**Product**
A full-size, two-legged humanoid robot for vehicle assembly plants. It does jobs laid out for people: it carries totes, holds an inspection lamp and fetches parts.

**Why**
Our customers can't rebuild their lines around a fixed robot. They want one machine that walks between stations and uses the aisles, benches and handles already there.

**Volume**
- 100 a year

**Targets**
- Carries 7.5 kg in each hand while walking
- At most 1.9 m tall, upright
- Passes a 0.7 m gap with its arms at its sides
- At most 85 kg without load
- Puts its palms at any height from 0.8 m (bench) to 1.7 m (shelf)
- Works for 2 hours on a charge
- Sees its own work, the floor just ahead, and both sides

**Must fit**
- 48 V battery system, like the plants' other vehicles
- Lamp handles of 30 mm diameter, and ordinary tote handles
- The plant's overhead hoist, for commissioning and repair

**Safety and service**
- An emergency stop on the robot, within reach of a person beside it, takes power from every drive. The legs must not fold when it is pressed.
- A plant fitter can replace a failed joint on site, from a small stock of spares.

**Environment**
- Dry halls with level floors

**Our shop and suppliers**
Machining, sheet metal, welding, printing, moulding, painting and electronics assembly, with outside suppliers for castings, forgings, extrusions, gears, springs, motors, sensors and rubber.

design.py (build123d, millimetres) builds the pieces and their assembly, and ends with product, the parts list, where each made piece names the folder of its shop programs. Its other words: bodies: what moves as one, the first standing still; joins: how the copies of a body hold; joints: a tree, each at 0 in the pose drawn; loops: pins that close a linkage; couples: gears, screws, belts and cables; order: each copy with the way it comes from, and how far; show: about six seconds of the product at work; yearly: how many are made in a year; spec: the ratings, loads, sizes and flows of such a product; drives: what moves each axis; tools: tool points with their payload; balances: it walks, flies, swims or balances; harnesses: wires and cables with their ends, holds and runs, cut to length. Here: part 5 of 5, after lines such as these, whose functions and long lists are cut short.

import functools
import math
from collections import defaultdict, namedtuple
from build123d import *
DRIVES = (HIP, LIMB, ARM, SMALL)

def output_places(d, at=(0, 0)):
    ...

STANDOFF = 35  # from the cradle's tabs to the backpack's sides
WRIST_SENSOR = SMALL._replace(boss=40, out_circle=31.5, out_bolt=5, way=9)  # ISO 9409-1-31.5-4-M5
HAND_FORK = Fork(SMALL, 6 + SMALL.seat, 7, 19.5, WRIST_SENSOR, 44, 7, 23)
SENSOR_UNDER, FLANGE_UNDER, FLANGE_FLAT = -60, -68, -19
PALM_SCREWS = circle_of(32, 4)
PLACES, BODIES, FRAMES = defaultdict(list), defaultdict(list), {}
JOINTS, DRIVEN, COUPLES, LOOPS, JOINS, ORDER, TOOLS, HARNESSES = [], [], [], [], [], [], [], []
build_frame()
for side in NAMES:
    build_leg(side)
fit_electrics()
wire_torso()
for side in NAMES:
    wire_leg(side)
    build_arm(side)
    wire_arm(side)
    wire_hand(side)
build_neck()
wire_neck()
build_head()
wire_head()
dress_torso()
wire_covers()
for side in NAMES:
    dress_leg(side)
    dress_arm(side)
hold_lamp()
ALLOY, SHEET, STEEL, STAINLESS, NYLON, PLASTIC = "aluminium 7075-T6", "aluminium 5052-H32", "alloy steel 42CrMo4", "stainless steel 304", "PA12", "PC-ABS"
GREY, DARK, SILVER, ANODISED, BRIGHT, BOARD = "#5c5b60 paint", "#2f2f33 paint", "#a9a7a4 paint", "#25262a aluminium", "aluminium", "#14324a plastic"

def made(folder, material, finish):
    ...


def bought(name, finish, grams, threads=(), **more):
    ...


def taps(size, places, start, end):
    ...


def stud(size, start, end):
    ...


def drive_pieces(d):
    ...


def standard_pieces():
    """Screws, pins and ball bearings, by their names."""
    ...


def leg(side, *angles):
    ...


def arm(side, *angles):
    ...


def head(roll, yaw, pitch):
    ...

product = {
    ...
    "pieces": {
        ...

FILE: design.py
        "Wrist force sensor": bought("six-axis force sensor 400 N, 14 N m, 12-60 V, CAN", "aluminium", 80, taps(5, output_places(WRIST_SENSOR), -HAND_FORK.drop, -HAND_FORK.drop - 7.5) + taps(3, PALM_SCREWS, SENSOR_UNDER, SENSOR_UNDER + 6.5)),
        "Hand fork": made("hand_fork", ALLOY, ANODISED),
        "Hand flange": made("hand_flange", ALLOY, ANODISED),
        "Right elbow fork": made("right_elbow_fork", ALLOY, BRIGHT),
        "Right elbow idler cheek": made("right_elbow_idler_cheek", ALLOY, BRIGHT),
        "Right palm": made("right_palm", NYLON, GREY),
        "Neck frame": made("neck_frame", ALLOY, ANODISED),
        "Neck fork": made("neck_fork", ALLOY, ANODISED),
        "Neck well": made("neck_well", NYLON, DARK),
        "Neck collar": made("neck_collar", NYLON, DARK),
        "Head cheek": made("head_cheek", ALLOY, ANODISED),
        "Head shelf": made("head_shelf", ALLOY, ANODISED),
        "Camera hub": bought("camera hub with video encoder: five USB ports, single-pair Ethernet, 12 V 8 W", "black paint", 55),
        "Visor": made("visor", "resin", "#0c0d10 plastic"),
        "Depth camera": bought("stereo depth camera 5 V 3 W", "black plastic", 50),
        "Helmet front": made("helmet_front", NYLON, GREY),
        "Helmet back": made("helmet_back", NYLON, GREY),
        "Left ear": made("left_ear", NYLON, GREY),
        "Left light ring": made("left_light_ring", "resin", "#aeb4d8 plastic"),
        "Ear camera": bought("wide-angle camera module 5 V 0.5 W", "black plastic", 4),
        "Right ear": made("right_ear", NYLON, GREY),
        "Right light ring": made("right_light_ring", "resin", "#aeb4d8 plastic"),
        "Back shell": made("back_shell", PLASTIC, GREY),
        "Chest shell": made("chest_shell", PLASTIC, GREY),
        "Threaded insert": bought("tapered heat-set insert M3, 6.4 x 8", "brass", 1.6, taps(3, [(0, 0)], 0, -8)),
        "Apron bezel": made("apron_bezel", NYLON, GREY),
        "Standoff": bought("hex standoff M3 x 35, male and female", "aluminium", 2.5, stud(3, 0, -6) + taps(3, [(0, 0)], STANDOFF, STANDOFF - 7)),
        "Backpack": made("backpack", PLASTIC, GREY),
        "Stop button": bought("emergency stop button 22 mm, two NC contacts, 60 V 2 A", "#c0281e plastic", 35, [{"male": True, "d": 22, "pitch": 1, "from": [0, 0, 0], "to": [0, 0, -12]}]),
        "Stop button nut": bought("panel nut M22x1", "black plastic", 2, [{"male": False, "d": 22, "pitch": 1, "from": [0, 0, 0], "to": [0, 0, -4]}]),
        "Charging socket": bought("DC charging socket 16 mm, two sunk contacts, 60 V 7 A", "nickel", 14, [{"male": True, "d": 16, "pitch": 1, "from": [0, 0, 0], "to": [0, 0, -10]}]),
        "Panel nut": bought("panel nut M16x1", "nickel", 3, [{"male": False, "d": 16, "pitch": 1, "from": [0, 0, 0], "to": [0, 0, -4]}]),
        "Power button": bought("latching push-button switch 16 mm, 60 V 1 A", "nickel", 12, [{"male": True, "d": 16, "pitch": 1, "from": [0, 0, 0], "to": [0, 0, -10]}]),
        "Network socket": bought("RJ45 panel coupler", "nickel", 8),
        "USB socket": bought("USB-A panel coupler", "nickel", 6),
        "Countersunk screw": {"bought": "ISO10642 M3x8", "finish": "blackened steel"},
        "Thigh front shell": made("thigh_front_shell", PLASTIC, GREY),
        "Thigh back shell": made("thigh_back_shell", PLASTIC, GREY),
        "Shin guard": made("shin_guard", NYLON, GREY),
        "Shoulder cap": made("shoulder_cap", NYLON, GREY),
        "Wrist cover": made("wrist_cover", NYLON, GREY),
        "Upper arm front shell": made("upper_arm_front_shell", NYLON, GREY),
        "Forearm front shell": made("forearm_front_shell", NYLON, GREY),
        "Upper arm back shell": made("upper_arm_back_shell", NYLON, GREY),
        "Forearm back shell": made("forearm_back_shell", NYLON, GREY),
        "Left hand back": made("left_hand_back", NYLON, GREY),
        "Left hand light": made("left_hand_light", "resin", "#b8dcec plastic"),
        "Right hand back": made("right_hand_back", NYLON, GREY),
        "Right hand light": made("right_hand_light", "resin", "#b8dcec plastic"),
        "Inspection lamp": bought("cordless inspection lamp", "#9a9aa0 plastic", 220, prop=True),
        **{name: piece for d in DRIVES for name, piece in drive_pieces(d).items()},
        **standard_pieces()},
    "bodies": BODIES,
    "joins": JOINS,
    "joints": JOINTS,
    "loops": LOOPS,
    "couples": COUPLES,
    "drives": DRIVEN,
    "tools": TOOLS,
    "balances": True,
    "harnesses": HARNESSES,
    "order": ORDER,
    "show": [
        {"move": {**arm("right", 50, 8, -10, -15, -35, -20, -35), **head(5, -30, -30), **arm("left", 30, 6, -8, 8, 20, 10, -7)}, "seconds": 1.8},
        {"move": {**arm("right", 20, -5, 0, 5, -10, -5, -10), **head(0, 10, -20), **arm("left", 60, 10, -15, -15, 35, 20, 5), **leg("left", 5, 8, 22, 34, 10, -5)}, "seconds": 1.8},
        {"move": {**leg("left", 0, 0, 0, 0, 0, 0), **leg("right", 5, 8, 22, 34, 10, -5), **arm("left", 30, 5, 0, 0, 20, 10, 0)}, "seconds": 1.4},
        {"move": {**leg("right", 0, 0, 0, 0, 0, 0), **head(0, 0, -5)}, "seconds": 1}],
    "spec": {"grams": 76000, "volts": 48, "run_hours": 2, "loads": [{"on": tool["on"], "newtons": 74, "at": tool["at"]} for tool in TOOLS]},
}
